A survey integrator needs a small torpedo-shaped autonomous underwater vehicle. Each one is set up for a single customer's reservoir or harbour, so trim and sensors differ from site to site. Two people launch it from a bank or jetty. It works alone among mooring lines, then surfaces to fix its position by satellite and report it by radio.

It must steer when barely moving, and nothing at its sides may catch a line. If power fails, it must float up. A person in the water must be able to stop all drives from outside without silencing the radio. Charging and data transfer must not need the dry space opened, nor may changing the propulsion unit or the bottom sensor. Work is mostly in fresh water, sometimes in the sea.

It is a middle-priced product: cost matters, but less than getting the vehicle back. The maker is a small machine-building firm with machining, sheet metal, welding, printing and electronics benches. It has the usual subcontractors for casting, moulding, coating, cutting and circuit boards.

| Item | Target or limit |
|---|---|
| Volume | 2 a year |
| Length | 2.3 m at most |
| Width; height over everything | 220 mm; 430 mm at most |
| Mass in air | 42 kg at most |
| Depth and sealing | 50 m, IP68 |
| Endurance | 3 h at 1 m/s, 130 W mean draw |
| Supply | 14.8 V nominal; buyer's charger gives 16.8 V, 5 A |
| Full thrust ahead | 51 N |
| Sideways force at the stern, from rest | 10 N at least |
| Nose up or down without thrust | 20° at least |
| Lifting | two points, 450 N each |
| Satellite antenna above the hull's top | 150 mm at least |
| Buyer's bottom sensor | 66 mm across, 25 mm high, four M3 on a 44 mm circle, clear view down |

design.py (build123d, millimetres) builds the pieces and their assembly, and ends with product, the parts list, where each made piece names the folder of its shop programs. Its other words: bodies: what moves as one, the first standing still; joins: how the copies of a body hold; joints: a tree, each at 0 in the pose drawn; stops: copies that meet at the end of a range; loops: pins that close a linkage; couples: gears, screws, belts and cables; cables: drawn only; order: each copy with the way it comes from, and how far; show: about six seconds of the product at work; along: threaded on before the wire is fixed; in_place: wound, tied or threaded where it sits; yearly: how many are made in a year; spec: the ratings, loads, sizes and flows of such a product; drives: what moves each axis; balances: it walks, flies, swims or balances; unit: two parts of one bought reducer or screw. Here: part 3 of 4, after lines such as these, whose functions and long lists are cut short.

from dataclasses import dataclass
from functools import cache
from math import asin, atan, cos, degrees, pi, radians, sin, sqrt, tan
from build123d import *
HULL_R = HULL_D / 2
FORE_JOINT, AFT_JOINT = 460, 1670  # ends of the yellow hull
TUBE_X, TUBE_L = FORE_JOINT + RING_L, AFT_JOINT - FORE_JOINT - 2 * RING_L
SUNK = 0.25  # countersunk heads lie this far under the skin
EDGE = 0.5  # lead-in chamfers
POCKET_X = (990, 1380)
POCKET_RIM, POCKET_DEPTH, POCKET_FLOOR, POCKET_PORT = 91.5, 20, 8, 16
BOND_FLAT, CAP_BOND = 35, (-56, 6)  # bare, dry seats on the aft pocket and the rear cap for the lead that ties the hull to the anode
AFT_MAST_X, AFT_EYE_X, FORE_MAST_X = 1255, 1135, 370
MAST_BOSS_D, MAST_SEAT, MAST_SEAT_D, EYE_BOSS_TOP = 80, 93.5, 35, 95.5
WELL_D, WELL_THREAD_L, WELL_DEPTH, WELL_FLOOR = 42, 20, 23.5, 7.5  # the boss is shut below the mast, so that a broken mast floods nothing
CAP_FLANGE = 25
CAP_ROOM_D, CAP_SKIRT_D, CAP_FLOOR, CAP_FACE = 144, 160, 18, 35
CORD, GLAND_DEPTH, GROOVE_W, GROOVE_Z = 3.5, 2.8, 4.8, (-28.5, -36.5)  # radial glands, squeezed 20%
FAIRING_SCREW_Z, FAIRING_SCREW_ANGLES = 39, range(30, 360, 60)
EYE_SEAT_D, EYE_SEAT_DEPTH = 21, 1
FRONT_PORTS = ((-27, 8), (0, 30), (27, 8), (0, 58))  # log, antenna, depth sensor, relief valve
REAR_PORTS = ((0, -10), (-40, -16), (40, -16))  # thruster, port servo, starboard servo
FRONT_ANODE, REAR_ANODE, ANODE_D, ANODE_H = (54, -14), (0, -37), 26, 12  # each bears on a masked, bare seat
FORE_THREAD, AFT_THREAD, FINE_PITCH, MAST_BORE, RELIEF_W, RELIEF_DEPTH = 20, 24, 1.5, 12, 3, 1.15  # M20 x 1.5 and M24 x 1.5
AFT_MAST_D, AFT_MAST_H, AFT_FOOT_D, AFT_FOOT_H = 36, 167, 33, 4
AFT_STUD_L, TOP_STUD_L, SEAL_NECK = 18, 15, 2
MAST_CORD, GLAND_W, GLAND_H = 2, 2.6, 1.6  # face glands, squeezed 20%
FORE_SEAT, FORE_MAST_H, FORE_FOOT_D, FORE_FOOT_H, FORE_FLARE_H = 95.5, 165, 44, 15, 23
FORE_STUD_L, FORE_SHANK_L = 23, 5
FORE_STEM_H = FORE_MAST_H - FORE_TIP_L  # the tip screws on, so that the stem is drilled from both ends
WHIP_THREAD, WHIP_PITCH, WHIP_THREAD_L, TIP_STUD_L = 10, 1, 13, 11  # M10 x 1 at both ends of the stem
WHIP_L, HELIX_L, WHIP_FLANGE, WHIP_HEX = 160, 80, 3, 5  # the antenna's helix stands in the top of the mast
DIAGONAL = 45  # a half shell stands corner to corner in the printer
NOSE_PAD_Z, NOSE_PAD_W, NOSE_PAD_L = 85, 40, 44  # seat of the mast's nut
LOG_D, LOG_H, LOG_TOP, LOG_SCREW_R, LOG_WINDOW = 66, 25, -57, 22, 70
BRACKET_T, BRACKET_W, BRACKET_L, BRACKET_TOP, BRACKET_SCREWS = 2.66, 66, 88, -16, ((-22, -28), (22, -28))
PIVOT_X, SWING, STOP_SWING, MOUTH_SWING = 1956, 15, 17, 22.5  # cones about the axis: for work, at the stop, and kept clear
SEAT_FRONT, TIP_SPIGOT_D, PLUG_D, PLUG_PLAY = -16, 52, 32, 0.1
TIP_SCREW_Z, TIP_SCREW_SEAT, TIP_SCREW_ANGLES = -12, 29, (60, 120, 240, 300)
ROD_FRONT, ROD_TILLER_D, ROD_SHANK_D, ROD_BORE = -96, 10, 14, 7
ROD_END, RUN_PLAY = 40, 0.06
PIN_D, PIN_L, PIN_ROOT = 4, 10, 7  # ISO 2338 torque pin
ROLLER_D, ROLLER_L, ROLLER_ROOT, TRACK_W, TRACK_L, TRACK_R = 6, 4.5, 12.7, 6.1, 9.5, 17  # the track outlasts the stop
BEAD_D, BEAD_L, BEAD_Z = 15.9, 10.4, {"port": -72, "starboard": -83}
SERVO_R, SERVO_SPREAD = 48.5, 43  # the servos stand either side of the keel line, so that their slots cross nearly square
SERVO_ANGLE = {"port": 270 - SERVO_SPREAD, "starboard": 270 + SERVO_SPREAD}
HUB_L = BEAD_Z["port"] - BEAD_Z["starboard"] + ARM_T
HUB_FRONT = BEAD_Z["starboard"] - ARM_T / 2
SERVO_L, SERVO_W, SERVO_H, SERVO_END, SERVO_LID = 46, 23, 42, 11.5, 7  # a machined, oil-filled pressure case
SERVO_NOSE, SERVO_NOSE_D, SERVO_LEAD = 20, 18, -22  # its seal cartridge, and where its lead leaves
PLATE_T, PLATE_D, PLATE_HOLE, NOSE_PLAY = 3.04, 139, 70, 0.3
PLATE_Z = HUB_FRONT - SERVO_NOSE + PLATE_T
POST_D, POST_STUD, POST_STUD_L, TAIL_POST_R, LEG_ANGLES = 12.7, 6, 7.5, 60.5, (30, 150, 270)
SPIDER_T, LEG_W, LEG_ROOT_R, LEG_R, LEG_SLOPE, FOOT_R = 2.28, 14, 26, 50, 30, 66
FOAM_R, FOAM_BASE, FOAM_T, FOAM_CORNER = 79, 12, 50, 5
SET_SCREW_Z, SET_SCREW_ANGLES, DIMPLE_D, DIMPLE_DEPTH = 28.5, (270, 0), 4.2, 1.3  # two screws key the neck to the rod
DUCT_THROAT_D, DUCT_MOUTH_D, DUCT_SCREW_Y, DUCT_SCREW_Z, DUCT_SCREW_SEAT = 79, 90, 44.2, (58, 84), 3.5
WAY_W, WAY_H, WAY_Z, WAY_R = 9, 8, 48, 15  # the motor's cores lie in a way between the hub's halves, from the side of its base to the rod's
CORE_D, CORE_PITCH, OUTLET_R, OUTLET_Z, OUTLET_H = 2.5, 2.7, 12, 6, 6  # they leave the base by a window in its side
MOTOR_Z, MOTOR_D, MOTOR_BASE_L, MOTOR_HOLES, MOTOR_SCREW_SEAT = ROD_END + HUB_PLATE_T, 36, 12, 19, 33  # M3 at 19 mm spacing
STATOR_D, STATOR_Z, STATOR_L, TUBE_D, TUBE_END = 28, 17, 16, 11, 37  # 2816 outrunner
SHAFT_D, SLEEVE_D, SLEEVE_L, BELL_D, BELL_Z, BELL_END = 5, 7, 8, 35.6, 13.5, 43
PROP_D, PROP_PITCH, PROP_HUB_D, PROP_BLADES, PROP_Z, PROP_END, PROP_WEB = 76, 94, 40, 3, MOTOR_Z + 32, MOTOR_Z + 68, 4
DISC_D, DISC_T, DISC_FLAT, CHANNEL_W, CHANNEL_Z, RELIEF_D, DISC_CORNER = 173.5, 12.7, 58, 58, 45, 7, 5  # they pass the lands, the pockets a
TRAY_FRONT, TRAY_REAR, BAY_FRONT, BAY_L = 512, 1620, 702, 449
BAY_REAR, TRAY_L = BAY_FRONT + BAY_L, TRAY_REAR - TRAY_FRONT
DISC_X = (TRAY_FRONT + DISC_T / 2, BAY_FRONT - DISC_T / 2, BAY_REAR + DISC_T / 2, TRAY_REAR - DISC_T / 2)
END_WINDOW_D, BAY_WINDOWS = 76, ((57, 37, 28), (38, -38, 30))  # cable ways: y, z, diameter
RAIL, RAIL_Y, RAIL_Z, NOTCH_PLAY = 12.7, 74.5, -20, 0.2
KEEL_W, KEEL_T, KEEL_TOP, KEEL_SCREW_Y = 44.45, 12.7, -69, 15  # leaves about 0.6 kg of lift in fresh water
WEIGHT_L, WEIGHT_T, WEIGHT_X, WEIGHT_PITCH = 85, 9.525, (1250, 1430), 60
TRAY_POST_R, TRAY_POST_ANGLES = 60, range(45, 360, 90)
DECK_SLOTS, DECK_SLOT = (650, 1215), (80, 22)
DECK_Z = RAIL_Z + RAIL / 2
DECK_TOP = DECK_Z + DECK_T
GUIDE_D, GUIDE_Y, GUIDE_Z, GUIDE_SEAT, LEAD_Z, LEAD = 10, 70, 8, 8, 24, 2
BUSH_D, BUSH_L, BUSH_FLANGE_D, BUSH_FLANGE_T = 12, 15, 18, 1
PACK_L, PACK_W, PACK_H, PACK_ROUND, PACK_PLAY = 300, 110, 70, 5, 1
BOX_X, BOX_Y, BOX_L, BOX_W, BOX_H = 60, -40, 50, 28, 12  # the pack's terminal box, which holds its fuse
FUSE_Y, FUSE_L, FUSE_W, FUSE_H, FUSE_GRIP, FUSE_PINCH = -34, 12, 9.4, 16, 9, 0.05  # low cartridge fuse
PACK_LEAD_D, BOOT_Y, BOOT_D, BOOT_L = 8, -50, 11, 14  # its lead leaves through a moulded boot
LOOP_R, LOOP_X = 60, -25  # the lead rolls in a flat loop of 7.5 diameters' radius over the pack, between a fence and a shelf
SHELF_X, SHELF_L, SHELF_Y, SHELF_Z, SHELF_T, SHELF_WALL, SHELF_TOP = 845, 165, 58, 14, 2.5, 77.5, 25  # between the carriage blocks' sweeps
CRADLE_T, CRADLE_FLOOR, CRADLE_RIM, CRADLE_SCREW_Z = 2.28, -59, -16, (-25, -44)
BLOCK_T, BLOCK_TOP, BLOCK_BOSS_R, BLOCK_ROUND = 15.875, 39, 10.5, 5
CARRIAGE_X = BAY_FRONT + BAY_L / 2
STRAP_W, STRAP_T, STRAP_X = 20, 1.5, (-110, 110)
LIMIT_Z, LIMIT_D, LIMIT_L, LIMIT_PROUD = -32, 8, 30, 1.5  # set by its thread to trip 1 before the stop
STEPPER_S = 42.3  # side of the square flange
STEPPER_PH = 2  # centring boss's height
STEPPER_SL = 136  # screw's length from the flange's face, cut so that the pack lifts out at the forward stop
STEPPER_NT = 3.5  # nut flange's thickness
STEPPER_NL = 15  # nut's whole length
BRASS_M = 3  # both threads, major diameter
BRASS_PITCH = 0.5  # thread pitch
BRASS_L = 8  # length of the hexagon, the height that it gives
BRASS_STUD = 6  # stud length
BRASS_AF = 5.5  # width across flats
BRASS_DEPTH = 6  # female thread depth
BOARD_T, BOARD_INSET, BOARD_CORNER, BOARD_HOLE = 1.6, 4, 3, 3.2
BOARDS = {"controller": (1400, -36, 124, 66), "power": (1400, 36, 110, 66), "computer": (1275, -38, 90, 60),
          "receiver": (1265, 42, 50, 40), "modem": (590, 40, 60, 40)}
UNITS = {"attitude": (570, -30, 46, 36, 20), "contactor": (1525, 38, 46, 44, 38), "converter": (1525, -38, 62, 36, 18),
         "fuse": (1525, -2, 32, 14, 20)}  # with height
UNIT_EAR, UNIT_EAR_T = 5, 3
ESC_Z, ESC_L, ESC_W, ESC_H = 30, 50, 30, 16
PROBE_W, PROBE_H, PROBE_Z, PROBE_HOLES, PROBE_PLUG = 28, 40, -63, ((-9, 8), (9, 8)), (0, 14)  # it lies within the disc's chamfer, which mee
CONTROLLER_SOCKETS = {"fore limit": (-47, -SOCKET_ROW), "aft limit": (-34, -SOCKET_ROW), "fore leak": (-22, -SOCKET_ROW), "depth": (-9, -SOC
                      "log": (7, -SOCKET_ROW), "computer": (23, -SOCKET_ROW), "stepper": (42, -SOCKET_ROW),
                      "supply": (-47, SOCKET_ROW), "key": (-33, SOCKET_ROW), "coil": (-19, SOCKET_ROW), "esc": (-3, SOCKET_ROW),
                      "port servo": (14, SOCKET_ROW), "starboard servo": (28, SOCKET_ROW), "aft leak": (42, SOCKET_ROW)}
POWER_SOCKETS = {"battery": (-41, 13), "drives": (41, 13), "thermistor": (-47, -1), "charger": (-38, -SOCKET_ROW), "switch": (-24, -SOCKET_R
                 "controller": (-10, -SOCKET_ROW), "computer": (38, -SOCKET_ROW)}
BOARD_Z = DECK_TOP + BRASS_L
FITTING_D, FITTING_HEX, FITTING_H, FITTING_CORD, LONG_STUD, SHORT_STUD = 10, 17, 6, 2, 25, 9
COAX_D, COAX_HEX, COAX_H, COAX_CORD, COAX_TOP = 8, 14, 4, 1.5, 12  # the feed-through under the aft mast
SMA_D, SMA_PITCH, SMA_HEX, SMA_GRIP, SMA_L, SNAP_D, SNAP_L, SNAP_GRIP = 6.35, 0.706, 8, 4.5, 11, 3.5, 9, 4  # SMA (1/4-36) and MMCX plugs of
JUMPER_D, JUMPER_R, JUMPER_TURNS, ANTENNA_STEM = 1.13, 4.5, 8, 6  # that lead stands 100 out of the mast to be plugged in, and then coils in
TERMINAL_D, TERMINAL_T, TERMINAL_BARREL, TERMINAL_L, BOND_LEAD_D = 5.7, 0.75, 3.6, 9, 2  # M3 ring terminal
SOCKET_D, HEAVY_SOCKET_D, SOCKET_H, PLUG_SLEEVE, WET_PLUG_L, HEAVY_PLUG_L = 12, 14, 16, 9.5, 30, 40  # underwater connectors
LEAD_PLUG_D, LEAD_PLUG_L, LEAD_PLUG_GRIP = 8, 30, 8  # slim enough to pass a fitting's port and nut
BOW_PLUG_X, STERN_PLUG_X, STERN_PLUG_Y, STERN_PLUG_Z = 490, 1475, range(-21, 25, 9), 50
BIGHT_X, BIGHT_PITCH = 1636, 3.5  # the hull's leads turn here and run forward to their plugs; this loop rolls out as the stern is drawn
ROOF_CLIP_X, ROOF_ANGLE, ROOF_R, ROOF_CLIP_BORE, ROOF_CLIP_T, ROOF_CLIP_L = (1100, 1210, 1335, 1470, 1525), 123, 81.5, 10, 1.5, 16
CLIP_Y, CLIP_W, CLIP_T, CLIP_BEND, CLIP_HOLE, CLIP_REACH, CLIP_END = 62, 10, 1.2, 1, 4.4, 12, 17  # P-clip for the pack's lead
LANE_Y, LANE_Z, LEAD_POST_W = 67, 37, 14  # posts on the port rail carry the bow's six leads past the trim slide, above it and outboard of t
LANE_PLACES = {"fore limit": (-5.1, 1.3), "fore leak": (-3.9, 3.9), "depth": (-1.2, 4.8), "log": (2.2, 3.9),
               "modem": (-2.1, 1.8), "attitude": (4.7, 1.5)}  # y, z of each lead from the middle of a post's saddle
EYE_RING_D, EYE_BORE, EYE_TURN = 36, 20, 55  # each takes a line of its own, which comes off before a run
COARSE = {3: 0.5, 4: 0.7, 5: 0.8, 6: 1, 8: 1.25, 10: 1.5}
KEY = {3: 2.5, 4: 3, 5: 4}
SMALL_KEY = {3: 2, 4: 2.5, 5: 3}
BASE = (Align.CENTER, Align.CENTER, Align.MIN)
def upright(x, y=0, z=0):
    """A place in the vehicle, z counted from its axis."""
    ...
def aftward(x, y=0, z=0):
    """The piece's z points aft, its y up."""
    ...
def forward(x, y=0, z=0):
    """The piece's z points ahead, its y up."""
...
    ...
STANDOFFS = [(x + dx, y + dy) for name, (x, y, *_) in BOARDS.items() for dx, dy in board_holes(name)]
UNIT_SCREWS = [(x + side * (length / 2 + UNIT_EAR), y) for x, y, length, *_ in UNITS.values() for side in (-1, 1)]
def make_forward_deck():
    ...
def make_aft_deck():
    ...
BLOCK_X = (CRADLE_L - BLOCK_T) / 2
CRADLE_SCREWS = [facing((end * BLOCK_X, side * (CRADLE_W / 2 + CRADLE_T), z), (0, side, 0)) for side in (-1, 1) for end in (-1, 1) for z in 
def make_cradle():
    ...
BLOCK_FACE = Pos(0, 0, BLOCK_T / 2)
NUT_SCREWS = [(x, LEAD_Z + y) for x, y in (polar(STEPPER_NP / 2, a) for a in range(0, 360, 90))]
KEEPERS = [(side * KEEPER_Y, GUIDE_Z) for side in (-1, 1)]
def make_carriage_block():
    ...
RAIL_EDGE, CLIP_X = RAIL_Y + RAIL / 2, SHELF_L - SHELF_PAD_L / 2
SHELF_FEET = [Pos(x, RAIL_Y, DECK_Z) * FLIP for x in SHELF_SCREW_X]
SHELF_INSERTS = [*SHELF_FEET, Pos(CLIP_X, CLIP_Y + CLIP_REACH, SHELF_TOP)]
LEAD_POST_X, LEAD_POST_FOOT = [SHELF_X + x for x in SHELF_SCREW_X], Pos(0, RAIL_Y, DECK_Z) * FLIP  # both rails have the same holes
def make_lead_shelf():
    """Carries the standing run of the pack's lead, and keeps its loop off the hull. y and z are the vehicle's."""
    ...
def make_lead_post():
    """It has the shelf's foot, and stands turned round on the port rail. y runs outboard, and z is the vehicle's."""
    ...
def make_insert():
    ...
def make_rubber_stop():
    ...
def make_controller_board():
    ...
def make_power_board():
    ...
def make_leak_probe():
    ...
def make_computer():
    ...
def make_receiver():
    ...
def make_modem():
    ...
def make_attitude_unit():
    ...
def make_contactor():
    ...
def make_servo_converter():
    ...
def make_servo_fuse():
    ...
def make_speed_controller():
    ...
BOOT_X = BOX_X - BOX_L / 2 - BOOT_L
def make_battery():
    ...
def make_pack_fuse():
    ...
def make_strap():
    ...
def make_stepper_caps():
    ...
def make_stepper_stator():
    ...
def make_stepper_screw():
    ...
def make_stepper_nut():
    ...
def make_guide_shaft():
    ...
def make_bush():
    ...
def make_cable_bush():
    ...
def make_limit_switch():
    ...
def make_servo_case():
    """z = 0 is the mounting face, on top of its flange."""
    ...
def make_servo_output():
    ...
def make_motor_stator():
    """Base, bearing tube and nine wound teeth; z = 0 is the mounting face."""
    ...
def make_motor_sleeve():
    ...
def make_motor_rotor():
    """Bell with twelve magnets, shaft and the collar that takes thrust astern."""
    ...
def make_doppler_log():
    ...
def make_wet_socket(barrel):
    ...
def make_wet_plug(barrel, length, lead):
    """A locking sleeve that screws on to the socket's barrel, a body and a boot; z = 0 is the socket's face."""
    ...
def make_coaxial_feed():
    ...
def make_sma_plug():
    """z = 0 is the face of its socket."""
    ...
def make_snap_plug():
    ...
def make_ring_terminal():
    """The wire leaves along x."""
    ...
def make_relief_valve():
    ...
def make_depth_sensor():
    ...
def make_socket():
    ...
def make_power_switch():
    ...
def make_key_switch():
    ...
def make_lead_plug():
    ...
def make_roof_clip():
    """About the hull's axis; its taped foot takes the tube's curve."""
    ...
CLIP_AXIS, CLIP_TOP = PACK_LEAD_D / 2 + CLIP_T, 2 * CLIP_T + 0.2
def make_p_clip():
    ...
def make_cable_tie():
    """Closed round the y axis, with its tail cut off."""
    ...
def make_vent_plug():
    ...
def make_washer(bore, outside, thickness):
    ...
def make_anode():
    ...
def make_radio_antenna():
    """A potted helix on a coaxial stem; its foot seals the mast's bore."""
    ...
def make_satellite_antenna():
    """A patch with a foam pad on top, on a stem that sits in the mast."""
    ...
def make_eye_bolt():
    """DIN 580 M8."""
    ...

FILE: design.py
# ======== Standard parts

def hex_socket(across, top, depth):
    with BuildSketch(Plane.XY.offset(top)) as sketch:
        RegularPolygon(across / 2, 6, major_radius=False)
    extrude(sketch.sketch, amount=-depth, mode=Mode.SUBTRACT)


def shank(size, length):
    return [(size / 2, 0.12 * size - length), (0.38 * size, -length), (0, -length)]


@cache
def make_cap_screw(size, length):
    head = {3: 5.5, 4: 7, 5: 8.5}[size] / 2
    with BuildPart() as screw:
        revolve(half_section([(0, size), (0.9 * head, size), (head, 0.9 * size), (head, 0), (size / 2, 0), *shank(size, length)]))
        hex_socket(KEY[size], size, 0.55 * size)
    return screw.part


@cache
def make_sunk_screw(size, length):
    with BuildPart() as screw:
        revolve(half_section([(0, 0), (1.12 * size, 0), (size / 2, -0.62 * size), *shank(size, length)]))
        hex_socket(SMALL_KEY[size], 0, 0.44 * size)
    return screw.part


@cache
def make_button_screw(size, length):
    with BuildPart() as screw:
        revolve(half_section([(0, 0.55 * size), (0.4 * size, 0.55 * size), (0.95 * size, 0.08 * size, 1.1 * size), (0.95 * size, 0), (size / 2, 0), *shank(size, length)]))
        hex_socket(SMALL_KEY[size], 0.55 * size, 0.33 * size)
    return screw.part


def make_flanged_screw(size, length):
    with BuildPart() as screw:
        revolve(half_section([(0, 0.55 * size), (0.4 * size, 0.55 * size), (0.87 * size, 0.23 * size, 1.1 * size), (1.15 * size, 0.23 * size),
                              (1.15 * size, 0), (size / 2, 0), *shank(size, length)]))
        hex_socket(SMALL_KEY[size], 0.55 * size, 0.33 * size)
    return screw.part


def make_set_screw(size, length):
    with BuildPart() as screw:
        revolve(half_section([(0, 0), (size / 2, 0), *shank(size, length)]))
        hex_socket(size / 2, 0, size / 2)
    return screw.part


@cache
def make_hexagon_screw():
    """M5 x 12, of plain steel: its solid head is the limit switch's target."""
    with BuildPart() as screw:
        Cylinder(4.62, 3.5, align=BASE)
        chamfer(screw.edges().filter_by(GeomType.CIRCLE), 0.55)
        with BuildSketch():
            RegularPolygon(4, 6, major_radius=False)
        extrude(amount=3.5, mode=Mode.INTERSECT)
        revolve(half_section([(0, 0), (2.5, 0), *shank(5, 12)]))
    return screw.part


def make_tapping_screw():
    with BuildPart() as screw:
        revolve(half_section([(0, 1.83), (1.4, 1.83), (2.1, 1.06), (2.1, 0), (1.1, 0), (1.1, -7.74), (0.2, -9.5), (0, -9.5)]))
        with Locations((0, 0, 1.83)):
            Box(2.2, 0.5, 2, mode=Mode.SUBTRACT)
            Box(0.5, 2.2, 2, mode=Mode.SUBTRACT)
    return screw.part


def make_nut(size, across, height):
    with BuildPart() as nut:
        Cylinder(0.58 * across, height, align=BASE)
        chamfer(nut.edges().filter_by(GeomType.CIRCLE), 0.08 * across)
        with BuildSketch():
            RegularPolygon(across / 2, 6, major_radius=False)
            Circle(size / 2, mode=Mode.SUBTRACT)
        extrude(amount=height, mode=Mode.INTERSECT)
    return nut.part


def make_brass_standoff():
    up, down = (Align.CENTER, Align.CENTER, Align.MIN), (Align.CENTER, Align.CENTER, Align.MAX)
    with BuildPart() as standoff:
        Cylinder(0.59 * BRASS_AF, BRASS_L, align=up)
        chamfer(standoff.edges().filter_by(GeomType.CIRCLE), 0.08 * BRASS_AF)  # turned ends, which cut the hexagon's corners
        with BuildSketch():
            RegularPolygon(BRASS_AF / 2, 6, major_radius=False, rotation=30)
        extrude(amount=BRASS_L, mode=Mode.INTERSECT)
        with Locations((0, 0, BRASS_L)):
            Cylinder(BRASS_M / 2, BRASS_DEPTH, align=down, mode=Mode.SUBTRACT)  # female thread, at its major diameter
        Cylinder(BRASS_M / 2 - 0.65 * BRASS_PITCH, 1.5 * BRASS_PITCH, align=down)  # undercut
        with Locations((0, 0, -1.5 * BRASS_PITCH)):
            Cylinder(BRASS_M / 2, BRASS_STUD - 1.5 * BRASS_PITCH, align=down)  # stud
        chamfer(standoff.edges().group_by(Axis.Z)[0], 0.6 * BRASS_PITCH)
    return standoff.part


def make_dowel():
    with BuildPart() as pin:
        Cylinder(PIN_D / 2, PIN_L, align=BASE)
        chamfer(pin.edges().filter_by(GeomType.CIRCLE), 0.3)
    return pin.part


def make_o_ring(bore, cord):
    with BuildPart() as ring:
        Torus((bore + cord) / 2, cord / 2)
    return ring.part


# ======== Where the pieces stand

BOW, STERN, PIVOT, LENGTHWISE = forward(FORE_JOINT), aftward(AFT_JOINT), aftward(PIVOT_X), aftward(0) * Rot(0, 0, -DIAGONAL)
RINGS = (aftward(FORE_JOINT), forward(AFT_JOINT))
AFT_MAST, FORE_MAST = upright(AFT_MAST_X, 0, MAST_SEAT), upright(FORE_MAST_X, 0, FORE_SEAT)
FORE_EYE_X, SNAP_SEAT = FORE_JOINT - CAP_FLANGE / 2, AFT_MAST_H + TOP_STUD_L - ANTENNA_STEM + SNAP_GRIP
BOND_SEATS = (aftward(POCKET_X[1] + BOND_FLAT, 0, POCKET_RIM - POCKET_DEPTH - POCKET_FLOOR / 2) * Rot(0, 0, 180), STERN * Pos(*CAP_BOND, CAP_FLOOR) * FLIP)
POCKET_PORT_X = (POCKET_X[0], POCKET_X[1] - POCKET_PORT, POCKET_X[1] + POCKET_PORT)  # socket, power switch, key switch
POCKET_PORTS = [upright(x, 0, POCKET_RIM - POCKET_DEPTH) for x in POCKET_PORT_X]
CAP_PORTS = [*[BOW * Pos(*at, CAP_FACE) for at in FRONT_PORTS], *[STERN * Pos(*at, CAP_FACE) for at in REAR_PORTS]]
LOG_PORT, RADIO_PORT, DEPTH_PORT, RELIEF_PORT, THRUSTER_PORT, *SERVO_PORTS = CAP_PORTS
ANODES, MATED = (BOW * Pos(*FRONT_ANODE, CAP_FACE), STERN * Pos(*REAR_ANODE, CAP_FACE)), Pos(0, 0, SOCKET_H)
PACK_CLIP = upright(SHELF_X + CLIP_X, CLIP_Y, SHELF_TOP) * Rot(0, 0, 90)
LEAD_POSTS = [upright(x) * Rot(0, 0, 180) for x in LEAD_POST_X]
BRACKET, LOG = BOW * Pos(0, 0, CAP_FACE), upright(FORE_MAST_X, 0, LOG_TOP)
MOTOR, PLATE = PIVOT * Pos(0, 0, MOTOR_Z), PIVOT * Pos(0, 0, PLATE_Z)
HUBS = [PIVOT * Rot(0, 0, angle) * Pos(SERVO_R, 0, HUB_FRONT) for angle in SERVO_ANGLE.values()]
DISCS = (forward(DISC_X[0]), aftward(DISC_X[1]), forward(DISC_X[2]), aftward(DISC_X[3]))

CARRIAGE, BLOCKS = upright(CARRIAGE_X), (forward(CARRIAGE_X - BLOCK_X), aftward(CARRIAGE_X + BLOCK_X))
STEPPER = forward(BAY_REAR + DISC_T, 0, LEAD_Z) * Rot(0, 0, 90)
NUT_SEAT = (STEPPER_SL + STEPPER_PH + STEPPER_NL) / 2 - 1.5 - STEPPER_NT
RAILS = (upright(TRAY_FRONT, RAIL_Y, RAIL_Z), upright(TRAY_FRONT, -RAIL_Y, RAIL_Z) * FLIP)
KEEL = upright(TRAY_FRONT, 0, KEEL_TOP)
DOWN = Pos(0, 0, -SUNK)


def on_standoffs(name):
    return upright(*BOARDS[name][:2], BOARD_Z)


def on_deck(name):
    return upright(*UNITS[name][:2], DECK_TOP)


if __name__ == "__main__":
    seal_ring, anode, eye_bolt = make_seal_ring(), make_anode(), make_eye_bolt()
    cap_seal, fitting_seal, fitting_nut = make_o_ring(172, CORD), make_o_ring(FITTING_D, FITTING_CORD), make_nut(FITTING_D, 16, 5)
    tail_post, tray_post, foam, arm, bead = make_tail_post(), make_tray_post(), make_foam_block(), make_slotted_arm(), make_bead()
    servo_case, servo_output, duct_half, sleeve = make_servo_case(), make_servo_output(), make_duct_half(), make_motor_sleeve()
    end_disc, bay_disc, rail, weight, block = make_end_disc(), make_bay_disc(), make_rail(), make_trim_weight(), make_carriage_block()
    shaft, bush, rubber_stop, strap, limit_switch = make_guide_shaft(), make_bush(), make_rubber_stop(), make_strap(), make_limit_switch()
    standoff, probe, roof_clip, tapping_screw = make_brass_standoff(), make_leak_probe(), make_roof_clip(), make_tapping_screw()
    arm_screw, limit_nut, lead_plug = make_flanged_screw(3, 20), make_nut(LIMIT_D, 13, 4), make_lead_plug()
    wet_socket, wet_plug, terminal = make_wet_socket(SOCKET_D), make_wet_plug(SOCKET_D, WET_PLUG_L, 4.5), make_ring_terminal()
    lead_post, cable_tie = make_lead_post(), make_cable_tie()
    assembly = Compound(children=[
        upright(TUBE_X) * make_hull_tube(),  # Hull tube-1
        *[place * seal_ring for place in RINGS],  # Seal ring
        upright(POCKET_X[0], 0, POCKET_RIM) * make_socket_pocket(),  # Socket pocket-1
        upright(POCKET_X[1], 0, POCKET_RIM) * make_pocket(),  # Pocket-1
        AFT_MAST * make_mast_boss(),  # Mast boss-1
        upright(AFT_EYE_X, 0, EYE_BOSS_TOP) * make_eye_boss(),  # Eye boss-1
        BOW * make_front_cap(),  # Front cap-1
        STERN * make_rear_cap(),  # Rear cap-1
        *[cap * Pos(0, 0, z) * cap_seal for cap in (BOW, STERN) for z in GROOVE_Z],  # Cap O-ring
        *[ring * hole.place * DOWN * make_sunk_screw(5, 16) for ring in RINGS for hole in RING_HOLES],  # Cap screw
        STERN * VENT_SEAT * make_washer(10.7, 16, 1.5),  # Vacuum plug seal-1
        STERN * VENT_SEAT * Pos(0, 0, 1.5) * make_vent_plug(),  # Vacuum plug-1
        POCKET_PORTS[0] * make_socket(),  # Bulkhead socket-1
        POCKET_PORTS[1] * make_power_switch(),  # Power switch-1
        POCKET_PORTS[2] * make_key_switch(),  # Magnetic key switch-1
        *[place * wet_socket for place in (LOG_PORT, *SERVO_PORTS)],  # Wet socket
        *[place * MATED * wet_plug for place in (LOG_PORT, *SERVO_PORTS)],  # Wet plug
        RADIO_PORT * make_wet_socket(SOCKET_D),  # Antenna socket-1
        RADIO_PORT * MATED * make_wet_plug(SOCKET_D, WET_PLUG_L, 4.5),  # Antenna plug-1
        THRUSTER_PORT * make_wet_socket(HEAVY_SOCKET_D),  # Thruster socket-1
        THRUSTER_PORT * MATED * make_wet_plug(HEAVY_SOCKET_D, HEAVY_PLUG_L, 6.1),  # Thruster plug-1
        DEPTH_PORT * make_depth_sensor(),  # Depth sensor-1
        RELIEF_PORT * make_relief_valve(),  # Relief valve-1
        *[place * Pos(0, 0, 0.4 * FITTING_CORD) * fitting_seal for place in POCKET_PORTS + CAP_PORTS],  # Fitting O-ring
        *[place * Pos(0, 0, -CAP_PLATE) * FLIP * fitting_nut for place in CAP_PORTS],  # Fitting nut
        *[aftward(*at) * lead_plug for at in [*[(BOW_PLUG_X, *at) for at in FRONT_PORTS[:3]], *[(STERN_PLUG_X, y, STERN_PLUG_Z) for y in STERN_PLUG_Y]]],  # Lead plug
        *[aftward(x) * Rot(0, 0, ROOF_ANGLE) * roof_clip for x in ROOF_CLIP_X],  # Roof clip
        *[place * anode for place in ANODES],  # Anode
        *[place * Pos(0, 0, ANODE_H) * make_cap_screw(5, 20) for place in ANODES],  # Anode screw
        *[place * terminal for place in BOND_SEATS],  # Bond terminal
        *[place * Pos(0, 0, TERMINAL_T) * make_cap_screw(3, 6) for place in BOND_SEATS],  # Bond screw with thread lock
        *[upright(x, 0, z) * Rot(0, 0, EYE_TURN) * eye_bolt for x, z in ((FORE_EYE_X, HULL_R - EYE_SEAT_DEPTH), (AFT_EYE_X, EYE_BOSS_TOP))],  # Lifting eye

        AFT_MAST * make_aft_mast(),  # Aft mast-1
        AFT_MAST * Pos(0, 0, -GLAND_H / 2) * make_o_ring(AFT_THREAD, MAST_CORD),  # Mast foot O-ring-1
        AFT_MAST * COAX_HOLE.place * make_coaxial_feed(),  # Coaxial feed-through-1
        AFT_MAST * COAX_HOLE.place * Pos(0, 0, 0.4 * COAX_CORD) * make_o_ring(COAX_D, COAX_CORD),  # Feed-through O-ring-1
        AFT_MAST * Pos(0, 0, AFT_MAST_H) * make_mast_cap(),  # Mast cap-1
        AFT_MAST * Pos(0, 0, AFT_MAST_H + GLAND_H / 2) * make_o_ring(AFT_THREAD, MAST_CORD),  # Mast cap O-ring-1
        AFT_MAST * Pos(0, 0, AFT_MAST_H + TOP_STUD_L) * make_satellite_antenna(),  # Satellite antenna-1
        AFT_MAST * COAX_HOLE.place * Pos(0, 0, COAX_TOP) * make_sma_plug(),  # Mast lead plug-1
        AFT_MAST * Pos(0, 0, SNAP_SEAT) * make_snap_plug(),  # Mast lead snap plug-1
        FORE_MAST * make_forward_mast(),  # Forward mast-1
        FORE_MAST * Pos(0, 0, FORE_STEM_H) * make_mast_tip(),  # Mast tip-1
        *[FORE_MAST * Pos(0, 0, z - GLAND_H / 2) * make_o_ring(WHIP_THREAD, MAST_CORD) for z in (-FORE_STUD_L, FORE_STEM_H)],  # Forward mast O-ring
        FORE_MAST * Pos(0, 0, -FORE_STUD_L) * make_radio_antenna(),  # Radio antenna-1
        upright(FORE_MAST_X, 0, NOSE_PAD_Z) * FLIP * make_nut(FORE_THREAD, 30, 10),  # Mast nut-1

        aftward(0) * make_nose_cone(),  # Nose cone-1
        LENGTHWISE * make_upper_nose_half(),  # Upper nose half-1
        LENGTHWISE * make_lower_nose_half(),  # Lower nose half-1
        LENGTHWISE * make_upper_tail_half(),  # Upper tail half-1
        LENGTHWISE * make_lower_tail_half(),  # Lower tail half-1
        *[cap * radial(HULL_R - SUNK, a, FAIRING_SCREW_Z) * make_sunk_screw(4, 12) for cap in (BOW, STERN) for a in FAIRING_SCREW_ANGLES],  # Fairing screw
        *[PIVOT * radial(TIP_SCREW_SEAT, a, TIP_SCREW_Z) * make_button_screw(3, 10) for a in TIP_SCREW_ANGLES],  # Tip screw
        BRACKET * make_log_bracket(),  # Log bracket-1
        *[BRACKET * Pos(*at, BRACKET_T) * make_cap_screw(5, 10) for at in BRACKET_SCREWS],  # Bracket screw
        LOG * make_doppler_log(),  # Doppler log-1
        *[LOG * Pos(*at, BRACKET_T) * make_cap_screw(3, 8) for at in LOG_SCREWS],  # Log screw

        *[STERN * Pos(*polar(TAIL_POST_R, a), CAP_FACE) * tail_post for a in LEG_ANGLES],  # Tail post
        *[STERN * Pos(0, 0, CAP_FACE + k * FOAM_T) * foam for k in range(2)],  # Foam block
        PLATE * Pos(0, 0, -PLATE_T) * make_servo_plate(),  # Servo plate-1
        *[PLATE * place * Pos(0, 0, -PLATE_T) * servo_case for place in SERVO_PLACE.values()],  # Servo case
        *[PLATE * place * make_cap_screw(3, 8) for place in SERVO_SCREWS],  # Servo screw with thread lock
        *[hub * servo_output for hub in HUBS],  # Servo output
        HUBS[0] * Pos(0, 0, HUB_L) * FLIP * arm,  # Slotted arm-1
        HUBS[1] * arm,  # Slotted arm-2
        *[hub * Pos(0, 0, HUB_L) * arm_screw for hub in HUBS],  # Arm screw with thread lock
        *[PIVOT * Pos(0, 0, z) * bead for z in BEAD_Z.values()],  # Bead
        PIVOT * Pos(0, 0, SEAT_FRONT) * make_tail_spider(),  # Tail spider-1
        *[PLATE * Pos(*polar(TAIL_POST_R, a), SPIDER_T) * make_cap_screw(4, 16) for a in LEG_ANGLES],  # Spider screw with thread lock
        PIVOT * make_tail_tip(),  # Tail tip-1
        PIVOT * make_seat_plug(),  # Seat plug-1
        *[PIVOT * hole.place * Pos(0, 0, SPIDER_T) * make_cap_screw(3, 10) for hole in TIP_FACE_HOLES],  # Seat screw
        PIVOT * make_control_rod(),  # Control rod-1
        PIVOT * Pos(0, 0, ROD_FRONT) * make_cable_bush(),  # Cable grommet-1
        PIVOT * radial(PIN_ROOT, 270, 0) * make_dowel(),  # Torque pin-1
        PIVOT * radial(ROLLER_ROOT, 270, 0) * make_torque_roller(),  # Torque roller-1

        PIVOT * make_neck(),  # Neck-1
        *[PIVOT * radial(SET_SCREW_TIP + 12, a, SET_SCREW_Z) * make_set_screw(4, 12) for a in SET_SCREW_ANGLES],  # Neck set screw with nylon patch
        *[PIVOT * Rot(0, 0, a) * duct_half for a in (0, 180)],  # Duct half
        *[PIVOT * Rot(0, 0, a) * facing((DUCT_SCREW_Y, DUCT_SCREW_SEAT, z), (0, 1, 0)) * tapping_screw for a in (0, 180) for z in DUCT_SCREW_Z],  # Duct screw
        *[PIVOT * Pos(*at, MOTOR_SCREW_SEAT) * FLIP * make_cap_screw(3, 30) for at in MOTOR_SCREWS],  # Motor screw with thread lock
        MOTOR * make_motor_stator(),  # Thruster stator-1
        *[MOTOR * place * sleeve for place in (Pos(0, 0, TUBE_END), Pos(0, 0, MOTOR_BASE_L - 2) * FLIP)],  # Thruster sleeve bearing
        MOTOR * make_motor_rotor(),  # Thruster rotor-1
        PIVOT * make_propeller(),  # Propeller-1
        *[MOTOR * Pos(*at, BELL_END + PROP_WEB) * make_cap_screw(3, 8) for at in PROP_SCREWS],  # Propeller screw with thread lock

        *[DISCS[k] * end_disc for k in (0, 3)],  # End disc
        *[DISCS[k] * bay_disc for k in (1, 2)],  # Bay disc
        *[place * rail for place in RAILS],  # Rail
        *[place * hole.place * DOWN * make_sunk_screw(4, 25) for place in RAILS for hole in RAIL_HOLES if hole.sink],  # Rail screw
        KEEL * make_keel(),  # Keel-1
        *[KEEL * hole.place * DOWN * make_sunk_screw(5, 25) for hole in KEEL_HOLES],  # Keel screw
        *[upright(x, 0, KEEL_TOP) * weight for x in WEIGHT_X],  # Trim weight
        *[upright(x, 0, KEEL_TOP - KEEL_T) * hole.place * DOWN * make_sunk_screw(5, 25) for x in WEIGHT_X for hole in WEIGHT_HOLES],  # Weight screw
        *[STERN * Pos(*polar(TRAY_POST_R, a), CAP_FLOOR) * FLIP * tray_post for a in TRAY_POST_ANGLES],  # Tray post
        *[forward(TRAY_REAR - DISC_T, *polar(TRAY_POST_R, a)) * make_cap_screw(4, 20) for a in TRAY_POST_ANGLES],  # Tray screw with thread lock
        upright(0, 0, DECK_Z) * make_forward_deck(),  # Forward deck-1
        upright(0, 0, DECK_Z) * make_aft_deck(),  # Aft deck-1
        *[upright(x, side * RAIL_Y, DECK_TOP) * make_button_screw(4, 12) for x in DECK_SCREW_X for side in (-1, 1)],  # Deck screw with thread lock

        STEPPER * make_stepper_caps(),  # Trim stepper-1
        STEPPER * make_stepper_stator(),  # Trim stepper stator-1
        STEPPER * make_stepper_screw(),  # Trim lead screw-1
        BLOCKS[1] * BLOCK_FACE * Pos(0, LEAD_Z, -NUT_SEAT) * make_stepper_nut(),  # Trim nut-1
        *[DISCS[2] * DISC_FACE * Pos(*at) * make_cap_screw(3, 16) for at in STEPPER_SCREWS],  # Stepper screw with thread lock
        *[BLOCKS[1] * BLOCK_FACE * Pos(*at, STEPPER_NT) * make_button_screw(3, 12) for at in NUT_SCREWS],  # Nut screw
        *[aftward(CARRIAGE_X, *at) * shaft for at in GUIDES],  # Guide shaft
        *[disc * DISC_FACE * Pos(*at) * rubber_stop for disc in DISCS[1:3] for at in GUIDES],  # Rubber stop
        *[disc * DISC_FACE * Pos(0, LIMIT_Z, LIMIT_PROUD) * limit_switch for disc in DISCS[1:3]],  # Limit switch
        *[disc * Pos(0, LIMIT_Z, -DISC_T / 2) * FLIP * limit_nut for disc in DISCS[1:3]],  # Limit switch nut
        CARRIAGE * make_cradle(),  # Cradle-1
        *[place * block for place in BLOCKS],  # Carriage block
        *[place * Pos(*at, -BLOCK_T / 2) * FLIP * bush for place in BLOCKS for at in GUIDES],  # Carriage bush
        *[place * Pos(*at, -BLOCK_T / 2 - BUSH_FLANGE_T) * FLIP * make_button_screw(3, 10) for place in BLOCKS for at in KEEPERS],  # Bush keeper screw
        *[CARRIAGE * place * make_button_screw(4, 12) for place in CRADLE_SCREWS],  # Cradle screw
        *[place * BLOCK_FACE * Pos(0, LIMIT_Z) * make_hexagon_screw() for place in BLOCKS],  # Target screw
        upright(CARRIAGE_X, 0, CRADLE_FLOOR) * make_battery(),  # Battery-1
        upright(CARRIAGE_X + BOX_X, FUSE_Y, CRADLE_FLOOR + PACK_H + BOX_H - FUSE_GRIP) * make_pack_fuse(),  # Pack fuse-1
        *[aftward(CARRIAGE_X + x) * strap for x in STRAP_X],  # Battery strap
        upright(SHELF_X) * make_lead_shelf(),  # Lead shelf-1
        *[upright(SHELF_X) * place * make_insert() for place in SHELF_INSERTS],  # Shelf insert
        *[upright(SHELF_X) * place * Pos(0, 0, RAIL) * make_cap_screw(4, 20) for place in SHELF_FEET],  # Shelf screw
        PACK_CLIP * make_p_clip(),  # Battery lead clip-1
        PACK_CLIP * Pos(CLIP_REACH, 0, CLIP_TOP) * make_button_screw(4, 12),  # Clip screw-1
        *[place * lead_post for place in LEAD_POSTS],  # Lead post
        *[place * LEAD_POST_FOOT * make_insert() for place in LEAD_POSTS],  # Lead post insert
        *[place * LEAD_POST_FOOT * Pos(0, 0, RAIL) * make_cap_screw(4, 20) for place in LEAD_POSTS],  # Lead post screw
        *[place * Pos(0, LANE_Y, LANE_Z) * FLIP * Rot(0, 0, -90) * cable_tie for place in LEAD_POSTS],  # Cable tie

        *[upright(x, y, DECK_TOP) * standoff for x, y in STANDOFFS],  # Standoff
        on_standoffs("controller") * make_controller_board(),  # Controller board-1
        on_standoffs("power") * make_power_board(),  # Power board-1
        on_standoffs("computer") * make_computer(),  # Computer-1
        on_standoffs("receiver") * make_receiver(),  # Satellite receiver-1
        on_standoffs("modem") * make_modem(),  # Radio modem-1
        *[upright(x, y, BOARD_Z + BOARD_T) * make_cap_screw(3, 6) for x, y in STANDOFFS],  # Board screw
        on_deck("attitude") * make_attitude_unit(),  # Attitude unit-1
        on_deck("contactor") * make_contactor(),  # Drive contactor-1
        on_deck("converter") * make_servo_converter(),  # Servo converter-1
        on_deck("fuse") * make_servo_fuse(),  # Servo fuse-1
        *[upright(x, y, DECK_TOP + UNIT_EAR_T) * make_cap_screw(3, 6) for x, y in UNIT_SCREWS],  # Unit screw
        forward(AFT_JOINT + CAP_FLOOR, 0, ESC_Z) * make_speed_controller(),  # Speed controller-1
        *[forward(AFT_JOINT + CAP_FLOOR - UNIT_EAR_T, *at) * make_cap_screw(3, 8) for at in ESC_SCREWS],  # Speed controller screw
        *[DISCS[k] * DISC_FACE * Pos(0, PROBE_Z) * probe for k in (0, 3)],  # Leak probe
        *[DISCS[k] * DISC_FACE * Pos(*at, BOARD_T) * make_cap_screw(3, 8) for k in (0, 3) for at in PROBE_SCREWS],  # Probe screw
    ])


# ======== The product

ALUMINIUM, SHEET_ALUMINIUM, STAINLESS, ACETAL = "aluminium 6061-T6", "aluminium 5052-H32", "stainless steel 316", "acetal (POM)"
YELLOW, BLACK, RED = "#ffe000 paint", "#16161a paint", "#e8200f plastic"
AFT, AHEAD, UP, BELOW, STARBOARD, PORT = [1, 0, 0], [-1, 0, 0], [0, 0, 1], [0, 0, -1], [0, 1, 0], [0, -1, 0]
SERVO = "underwater servo for 100 m, in an oil-filled, compensated case, 7.4 V, 5 N m, steel gears 320:1, magnetic encoder, 25T spline"
THRUSTER = "flooded brushless outrunner motor 2816, 16 V 350 W 0.5 N m, 9 teeth, 12 magnets, sensorless"
TRIM_DRIVE = "lead screw stepper motor 17 x 40, Tr8 x 2, 150 long, cut to 136"


def made(name, material, finish, **more):
    return {name: {"folder": name.lower().replace(" ", "_"), "material": material, "finish": finish, **more}}


def bought(name, what, material, finish, grams, **more):
    return {name: {"bought": what, "material": material, "finish": finish, "grams": grams, **more}}


def stainless(what, *names):
    return {name: {"bought": what, "material": STAINLESS, "finish": "stainless steel"} for name in names}


def nitrile(name, what):
    return {name: {"bought": what, "material": "rubber NBR", "finish": "black rubber"}}


def thread(male, size, start, end, pitch=None, at=(0, 0)):
    return {"male": male, "d": size, "pitch": pitch or COARSE[size], "from": [*at, start], "to": [*at, end]}


def threads_of(holes):
    return [{"male": False, "d": h.tap, "pitch": h.pitch, "from": list(h.place.position), "to": list((h.place * Pos(0, 0, -h.thread)).position)}
            for h in holes if h.tap == POST_STUD]


def copies(name, last, first=1):
    return [f"{name}-{k}" for k in range(first, last + 1)]


def spot(x, y=0, z=0):
    return [x, y, HULL_R + z]


def put(names, way, travel=60):
    return {"put": [names] if isinstance(names, str) else names, "from": list(way), "travel": travel}


def radially(name, first, angles, side=1):
    """One step for each screw of a ring; side is -1 on a piece that faces ahead."""
    return [put(f"{name}-{first + k}", (0, side * polar(1, a)[0], polar(1, a)[1]), 30) for k, a in enumerate(angles)]


def by_path(names, *moves):
    return {"put": [names] if isinstance(names, str) else names, "path": [list(move) for move in moves]}


def group(name, *steps):
    return {"group": name, "steps": list(steps)}


def strand(d, finish, through):
    return {"d": d, "finish": finish, "through": [[body, [round(v, 2) for v in at], [round(v, 3) for v in way]] for body, at, way in through]}


def cable(d, finish, *route, radius=None, last=None):
    """A cable along straight runs (x, y, z from the axis, and a body if not the hull), with its corners rounded; the last may have a radius of its own."""
    points, bodies = [Vector(*spot(*p[:3])) for p in route], [p[3] if len(p) > 3 else "hull" for p in route]
    runs = [b - a for a, b in zip(points, points[1:])]
    ways = [run.normalized() for run in runs]
    through = [(bodies[0], points[0], ways[0])]
    for k in range(1, len(runs)):
        room = min(runs[k - 1].length * (0.95 if k == 1 else 0.49), runs[k].length * (0.95 if k == len(runs) - 1 else 0.49))
        bend = last if last and k == len(runs) - 1 else radius or 4 * d
        back = min(max(bend * tan(radians(ways[k - 1].get_angle(ways[k]) / 2)), d), room)
        through += [(bodies[k], points[k] - ways[k - 1] * back, ways[k - 1]), (bodies[k], points[k] + ways[k] * back, ways[k])]
    return strand(d, finish, [*through, (bodies[-1], points[-1], ways[-1])])


def socket(board, name):
    x, y = {"controller": CONTROLLER_SOCKETS, "power": POWER_SOCKETS}[board][name]
    return BOARDS[board][0] + x, BOARDS[board][1] + y, BOARD_Z + BOARD_T


def on_module(name, x, y, height):
    return BOARDS[name][0] + x, BOARDS[name][1] + y, BOARD_Z + BOARD_T + height


def on_unit(name, x, y):
    return UNITS[name][0] + x, UNITS[name][1] + y, DECK_TOP + UNITS[name][4]


def rise(at, z):
    """From a plug straight to this height."""
    return at, (*at[:2], z)


def drop(at, z):
    return rise(at, z)[::-1]


def port_lane(name, y, z, start=1300, end=600):
    """Forward along the port side, through the upper windows of both bay discs, and tied to the two posts between them."""
    (dy, dz), (fore, aft) = LANE_PLACES[name], LEAD_POST_X
    tied = [(x, dy - LANE_Y, LANE_Z + dz) for x in (aft + LEAD_POST_W, fore - LEAD_POST_W)]
    return (start, y, z), (BAY_REAR, y, z), *tied, (BAY_FRONT, y, z), (end, y, z)


def roof_lead(k, d, finish, *start):
    """A lead of the hull: aft through the clips in the roof, round behind the last disc, and forward into its plug. Five lie round the first."""
    (y, z), (dy, dz) = polar(ROOF_R, ROOF_ANGLE), polar(3 if k else 0, 72 * k - 162)
    turn, plug = BIGHT_X + BIGHT_PITCH * k, (STERN_PLUG_Y[k], STERN_PLUG_Z)
    y, z = y + dy, z + dz
    return cable(d, finish, *start, (start[-1][0] + 22, y, z), (1560, y, z), (1605, y + 8, z - 2), (turn, y + dy + 11, z + dz - 5), (turn, *plug),
                 (STERN_PLUG_X + LEAD_PLUG_L - LEAD_PLUG_GRIP, *plug))


def from_plug(k):
    """Forward out of one of those plugs."""
    return [(x, STERN_PLUG_Y[k], STERN_PLUG_Z) for x in (STERN_PLUG_X + LEAD_PLUG_GRIP, STERN_PLUG_X - 12)]

def pack_lead(inside=0):
    """From the pack's boot round the rolling loop and through the clip and the bay disc, or so far inside that way."""
    apex, (y, z), clip = CARRIAGE_X + LOOP_X - LOOP_R + inside, BAY_WINDOWS[0][:2], (CLIP_Y - inside, SHELF_TOP + CLIP_AXIS)
    moving, standing = (BOOT_Y + inside, CRADLE_FLOOR + PACK_H + BOX_H / 2), (SHELF_WALL - EDGE - PACK_LEAD_D / 2 - inside, SHELF_Z + SHELF_T + EDGE + PACK_LEAD_D / 2)
    return [(CARRIAGE_X + BOOT_X + (BOOT_L if inside else 0), *moving, "carriage"), (apex, *moving, "carriage"), (apex, *standing),
            (SHELF_X + CLIP_X - 62, *standing), (SHELF_X + CLIP_X - 18, *clip), (SHELF_X + CLIP_X + 40, *clip), (1120, y - inside, z), (1190, y - inside, z)]


def motor_core(k):
    """Out of the side of the motor's base, round through the hub, and into the lead's jacket in the rod."""
    outlet, way, out, z = PIVOT_X + MOTOR_Z + OUTLET_Z, PIVOT_X + WAY_Z, OUTLET_R + 3.2 * CORE_D, k * CORE_PITCH
    bore = polar(0.6 * CORE_D, 120 * k)
    route = [(outlet, OUTLET_R, z), (outlet, out, z), (way, out, z), (way, *bore), (JACKET_END, *bore)]
    return cable(CORE_D, WET, *[(*at, "thruster") for at in route], radius=3 * CORE_D)


def mast_lead(low, high):
    """The lead between these heights in the aft mast, with its spare length in a loose coil."""
    quarters, first, last = 4 * JUMPER_TURNS, low + 16, high - 16
    climb = (last - first) / quarters
    coil = [("hull", spot(AFT_MAST_X + x, y, first + k * climb), Vector(-y, x, 2 * climb / pi).normalized())
            for k in range(quarters + 1) for x, y in [polar(JUMPER_R, 90 * k)]]
    return strand(JUMPER_D, WET, [("hull", spot(AFT_MAST_X, 0, low), UP), *coil, ("hull", spot(AFT_MAST_X, 0, high), UP)])


def servo_steps(k, side):
    """The arm slides sideways on to its bead, and the servo comes through the plate into its hub."""
    outward = [-v for v in ARM_WAY[side]]
    return [put(f"Slotted arm-{k}", outward, 90), by_path([f"Servo case-{k}", f"Servo output-{k}"], (-30, 0, 0), [70 * v for v in outward]),
            put(copies("Servo screw with thread lock", 4 * k, 4 * k - 3), AFT), put(f"Arm screw with thread lock-{k}", AFT)]


HEAVY, LEAD_WIRE, SIGNAL, WET, BOND = "#b01818 plastic", "#d06010 plastic", "#8a8d92 plastic", "black rubber", "#3f9a3a plastic"
ESC_FACE, FORE_STUD, AFT_STUD = AFT_JOINT + CAP_FLOOR - ESC_H, FORE_JOINT - CAP_FACE + LONG_STUD, AFT_JOINT + CAP_FACE - LONG_STUD
FORE_PLUG, AFT_PLUG = FORE_JOINT - CAP_FACE - SOCKET_H, AFT_JOINT + CAP_FACE + SOCKET_H  # the sockets' faces
WET_LEAD, HEAVY_LEAD = WET_PLUG_L - PLUG_SLEEVE - 6, HEAVY_PLUG_L - PLUG_SLEEVE - 6  # from there to where a lead ends in its plug
POCKET_STUD_Z, COAX_SEAT = POCKET_RIM - POCKET_DEPTH - SHORT_STUD, MAST_SEAT - WELL_DEPTH
SERVO_TAILS = [(PIVOT_X + PLATE_Z - PLATE_T - SERVO_H, *tuple((place * Pos(SERVO_LEAD, 0)).position)[:2]) for place in SERVO_PLACE.values()]
PROBES, LIMITS = (TRAY_FRONT - BOARD_T, TRAY_REAR + BOARD_T), (BAY_FRONT + LIMIT_PROUD - LIMIT_L, BAY_REAR - LIMIT_PROUD + LIMIT_L)
PROBE_PLUG_Z = PROBE_Z + PROBE_PLUG[1]
PLUG_FRONT, PLUG_REAR = BOW_PLUG_X + LEAD_PLUG_GRIP, BOW_PLUG_X + LEAD_PLUG_L - LEAD_PLUG_GRIP
DEPTH_AT, RADIO_AT, LOG_AT = FRONT_PORTS[:3]  # as seen from aft
BESIDE, JACKET_END = 7, PIVOT_X + ROD_END - 4
BOND_ENDS = [tuple((place * Pos(TERMINAL_L, 0, TERMINAL_BARREL / 2 + 0.1)).position - Vector(spot(0))) for place in BOND_SEATS]
KEY_TOP = POCKET_RIM - POCKET_DEPTH + 14

# Supply rails
#   battery  14.8 V (12 to 16.8), 50 A   pack with an 80 A protection board -> 50 A fuse on the pack -> rolling loop -> XT60 -> power board. An overload opens
#                                        a fuse first; a dead short trips the pack, which drops the contactor and so resets, and the watchdog keeps the drives off
#   drives   14.8 V, 40 A fuse           power board -> drive contactor -> speed controller (22 A, 31 at peak) and, by a 10 A fuse, servo converter (6 A)
#   servos   7.4 V, 15 A                 servo converter -> two servos, 5 A each at stall
#   logic    14.8 V, 3 A fuse            power switch -> diode -> controller board: trim stepper, contactor coil, Doppler log, its own 5 V 1 A
#   computer 5 V, 3 A                    converter on the power board -> computer -> modem, satellite receiver, attitude unit
#   charge   16.8 V, 5 A, 7 A fuse       4S charger ashore -> socket in the forward pocket -> ideal diode on the power board -> pack. The same lead gives
#                                        the charger the pack's voltage and its thermistor, and it charges only between 0 and 45 C
# Drives, sensors and stops
#   thruster motor, 22 A    speed controller; three cores of 1.5 mm2 by the thruster socket, the hollow control rod and the way in the duct's hub to the
#                           side of the motor's base; pulses and rpm on "esc".
#                           The plug is wired on after the lead has been threaded through the rod, and comes off again without cutting
#   servos, with encoders   pulses from "port servo" and "starboard servo", joined to their supply at the converter; a wet socket each in the rear cap
#   trim stepper, 1.2 A     A4988 on the controller board, "stepper"; limit switches on "fore limit" and "aft limit"
#   depth sensor, log       I2C on "depth"; serial and 14.8 V on "log", by a wet socket in the front cap; leak probes on "fore leak" and "aft leak"
#   attitude unit, modem, satellite receiver   USB leads to the computer; coaxial leads to the antennas, by the antenna socket and the feed-through
#   stop                    the magnetic key, on "key", feeds the contactor's coil and wakes the stepper driver: pulled, it cuts all drives.
#                           A watchdog in the coil's return cuts thruster and servos. Radio and positioning stay alive. No drive has a brake.
# A bond lead of 1 mm2 runs from the aft pocket to the rear cap, on bare, dry seats at both ends, so that the rear anode protects the welded hull too.
# The leads of pockets and aft mast are clipped to the roof, clear of the tray. Their loop lets the stern come out 220 mm, and their plugs then lie outside the hull.
# Those of the front cap part at plugs that come out with it. A supply's two cores are drawn as one cable
CABLES = [
    # power, to starboard: the pack's lead rolls between the cradle's fence and the shelf, with the thermistor's lead tied beside it
    cable(PACK_LEAD_D, HEAVY, *pack_lead(), (1290, 51, 52), *drop(socket("power", "battery"), 52), radius=LOOP_R, last=24),
    cable(2, SIGNAL, *pack_lead(BESIDE), (1290, 50, 40), (1325, 35, 26), *drop(socket("power", "thermistor"), 26), radius=LOOP_R - BESIDE, last=8),
    cable(6.5, HEAVY, *rise(socket("power", "drives"), 52), *drop(on_unit("contactor", -15, 12), 52), radius=22),
    cable(6, HEAVY, *rise(on_unit("contactor", 15, 12), 58), (1598, 18, 25), (1635, 17, 24), (1650, 17, ESC_Z), (ESC_FACE, 17, ESC_Z), radius=20),
    cable(4, HEAVY, *rise(on_unit("contactor", 15, -12), 43), *drop(on_unit("fuse", 11, 0), 43)),
    cable(4, HEAVY, *rise(on_unit("fuse", -11, 0), 24), *drop(on_unit("converter", 0, 10), 24)),
    roof_lead(5, 4, LEAD_WIRE, *rise((POCKET_PORT_X[0], 2, POCKET_STUD_Z), 50), (1018, 2, 46), (1040, -22, 60)),
    cable(4, LEAD_WIRE, *from_plug(5), (1430, 20, 42), (1390, 20, 42), *drop(socket("power", "charger"), 42)),
    roof_lead(3, 3, LEAD_WIRE, *rise((POCKET_PORT_X[1], 0, POCKET_STUD_Z), 52), (1385, -9, 52), (1424, -9, 52), (1438, -24, 70)),
    cable(3, LEAD_WIRE, *from_plug(3), (1435, 8, 34), *drop(socket("power", "switch"), 34)),
    cable(3, LEAD_WIRE, *rise(socket("power", "controller"), 16), *drop(socket("controller", "supply"), 16)),
    cable(3.5, LEAD_WIRE, *rise(socket("power", "computer"), 26), (1420, 22, 26), (1290, 14, 26), *drop(on_module("computer", -25, 24, 8), 26)),
    # thruster and servos
    cable(6, HEAVY, (ESC_FACE, 0, ESC_Z), (1648, 0, ESC_Z), (1648, *REAR_PORTS[0]), (AFT_STUD, *REAR_PORTS[0]), radius=19),
    cable(6, WET, (AFT_PLUG + HEAVY_LEAD, *REAR_PORTS[0]), (1765, *REAR_PORTS[0]), (1795, 0, -30), (1828, 0, 0, "thruster"), (JACKET_END, 0, 0, "thruster"), radius=19),
    *[motor_core(k) for k in (-1, 0, 1)],
    *[cable(4, LEAD_WIRE, *rise(on_unit("converter", 22, y), 32), (1600, port[0] * 0.6, 4), (1635, port[0] * 0.7, port[1]), (1660, *port), (AFT_STUD, *port))
      for y, port in zip((-10, 10), REAR_PORTS[1:])],
    *[cable(4.4, WET, (AFT_PLUG + WET_LEAD, *port), (1753, *port), (1775, tail[1], -34), (1797, *tail[1:]), tail) for port, tail in zip(REAR_PORTS[1:], SERVO_TAILS)],
    cable(2, SIGNAL, *rise(socket("controller", "port servo"), 24), *drop(on_unit("converter", -22, -10), 24)),
    cable(2, SIGNAL, *rise(socket("controller", "starboard servo"), 19), *drop(on_unit("converter", -22, 10), 19)),
    cable(2.5, SIGNAL, *rise(socket("controller", "esc"), 30), (1560, -9, 30), (1640, -17, ESC_Z), (ESC_FACE, -17, ESC_Z)),
    # stop circuit, and the loop by which the key is pulled
    roof_lead(2, 2.5, LEAD_WIRE, *rise((POCKET_PORT_X[2], 0, POCKET_STUD_Z), 54), (1422, 0, 54), (1435, -16, 64)),
    cable(2.5, LEAD_WIRE, *from_plug(2), (1440, -5, 40), *drop(socket("controller", "key"), 40)),
    cable(2.5, LEAD_WIRE, *rise(socket("controller", "coil"), 35), (1470, 4, 38), *drop(on_unit("contactor", -15, -12), 40)),
    cable(2, WET, (POCKET_PORT_X[2], -6.5, KEY_TOP), (POCKET_PORT_X[2], -15, KEY_TOP), (POCKET_X[1] - 4, -15, KEY_TOP + 5), (POCKET_X[1] - 4, 15, KEY_TOP + 5),
          (POCKET_PORT_X[2], 15, KEY_TOP), (POCKET_PORT_X[2], 6.5, KEY_TOP)),
    # bond from the hull to the rear cap and its anode
    roof_lead(0, BOND_LEAD_D, BOND, BOND_ENDS[0], (BOND_ENDS[0][0], -32, BOND_ENDS[0][2])),
    cable(BOND_LEAD_D, BOND, *from_plug(0), (STERN_PLUG_X - 12, -26, 34), (1590, -24, 24), (1660, -26, CAP_BOND[1]), (BOND_ENDS[1][0], -26, CAP_BOND[1]), BOND_ENDS[1]),
    # trim slide
    cable(4, SIGNAL, *rise(socket("controller", "stepper"), 17), (1410, -76, 17), (1200, -76, 17), (1200, -44, LEAD_Z), (1200, 2 - STEPPER_S / 2, LEAD_Z)),
    cable(2.5, SIGNAL, *rise(socket("controller", "fore limit"), 30), *port_lane("fore limit", -62, 30, end=675), (DECK_SLOTS[0], -25, 20), (DECK_SLOTS[0], -15, LIMIT_Z), (662, 0, LIMIT_Z), (LIMITS[0], 0, LIMIT_Z)),
    cable(2.5, SIGNAL, *rise(socket("controller", "aft limit"), 25), (1345, -71, 25), (1250, -71, 25), (DECK_SLOTS[1], -32, 14), (DECK_SLOTS[1], -20, LIMIT_Z), (1198, 0, LIMIT_Z), (LIMITS[1], 0, LIMIT_Z)),
    # sensors and links, to port
    cable(2, SIGNAL, *rise(socket("controller", "fore leak"), 36), *port_lane("fore leak", -64, 36), (545, -14, 18), (492, -8, -8), (492, 0, PROBE_PLUG_Z), (PROBES[0], 0, PROBE_PLUG_Z)),
    cable(2, SIGNAL, *rise(socket("controller", "aft leak"), 14), (1480, 10, 8), (1600, 10, 2), (1638, 12, -20), (1638, 0, PROBE_PLUG_Z), (PROBES[1], 0, PROBE_PLUG_Z)),
    cable(3, SIGNAL, *rise(socket("controller", "depth"), 43), *port_lane("depth", -62, 43, end=545), (545, -38, 50), (630, -24, 44), (630, -18, 18),
          (560, -20, 16), (540, *DEPTH_AT), (PLUG_REAR, *DEPTH_AT)),
    cable(3, SIGNAL, (PLUG_FRONT, *DEPTH_AT), (FORE_STUD, *DEPTH_AT)),
    cable(4, SIGNAL, *rise(socket("controller", "log"), 47), *port_lane("log", -54, 45, 1360, 680), (650, -12, 44), (548, -6, 42), (548, 26, 46), (645, 28, 46), (645, 24, 17),
          (565, 24, 16), (542, *LOG_AT), (PLUG_REAR, *LOG_AT)),
    cable(4, SIGNAL, (PLUG_FRONT, *LOG_AT), (FORE_STUD, *LOG_AT)),
    cable(4.4, WET, (FORE_PLUG - WET_LEAD, *LOG_AT), (355, *LOG_AT), (355, 54, -25), (FORE_MAST_X, 54, LOG_TOP - 9), (FORE_MAST_X, LOG_D / 2, LOG_TOP - 9)),
    cable(3, SIGNAL, *rise(socket("controller", "computer"), 24), (1400, -52, 24), (1340, -52, 24), (1320, -63, 24), *drop(on_module("computer", 10, -25, 8), 24)),
    roof_lead(1, 3, SIGNAL, *rise((POCKET_PORT_X[0], -2, POCKET_STUD_Z), 52), (1040, -2, 54), (1060, -20, 63)),
    cable(3, SIGNAL, *from_plug(1), (1440, -14, 45), (1400, -40, 42), *drop(on_module("computer", 35, -8, 14), 42)),
    cable(3.5, SIGNAL, *rise(on_module("computer", 31, -16, 14), 30), *port_lane("modem", -54, 30, 1270, 670), (632, 8, 26), *drop(on_module("modem", 23, 0, 8), 26)),
    cable(3, SIGNAL, *rise(on_module("computer", 40, -16, 14), 37), *port_lane("attitude", -53, 37, 1280, 640), *drop(on_unit("attitude", 15, 0), 32)),
    cable(3, SIGNAL, *rise(on_module("computer", 35, 10, 14), 32), *drop(on_module("receiver", 18, 0, 8), 32)),
    # antennas
    cable(2.8, WET, *from_plug(4), (1430, 12, 48), (1330, 1, 42), *drop(on_module("receiver", -17, 0, 8), 42)),
    roof_lead(4, 2.8, WET, *rise((AFT_MAST_X, 0, COAX_SEAT - SHORT_STUD), 51), (1284, 0, 51), (1298, -24, 72)),
    mast_lead(COAX_SEAT + COAX_TOP + SMA_L, MAST_SEAT + SNAP_SEAT - SNAP_L),
    cable(2.8, WET, *rise(on_module("modem", -22, 0, 8), 36), (665, 52, 38), (665, 12, 36), (560, *RADIO_AT), (PLUG_REAR, *RADIO_AT)),
    cable(2.8, WET, (PLUG_FRONT, *RADIO_AT), (FORE_STUD, *RADIO_AT)),
    cable(4.4, WET, (FORE_PLUG - WET_LEAD, *RADIO_AT), (372, *RADIO_AT), (340, -8, 18), (230, -8, 18), (230, 30, 36), (325, 30, 40), (FORE_MAST_X, 0, 44),
          (FORE_MAST_X, 0, FORE_SEAT - FORE_STUD_L - WHIP_FLANGE - WHIP_HEX)),
]

LONG, SHORT = [thread(True, FITTING_D, 0, -LONG_STUD)], [thread(True, FITTING_D, 0, -SHORT_STUD)]
BARREL = {d: [*LONG, thread(True, d, FITTING_H, SOCKET_H, 1)] for d in (SOCKET_D, HEAVY_SOCKET_D)}
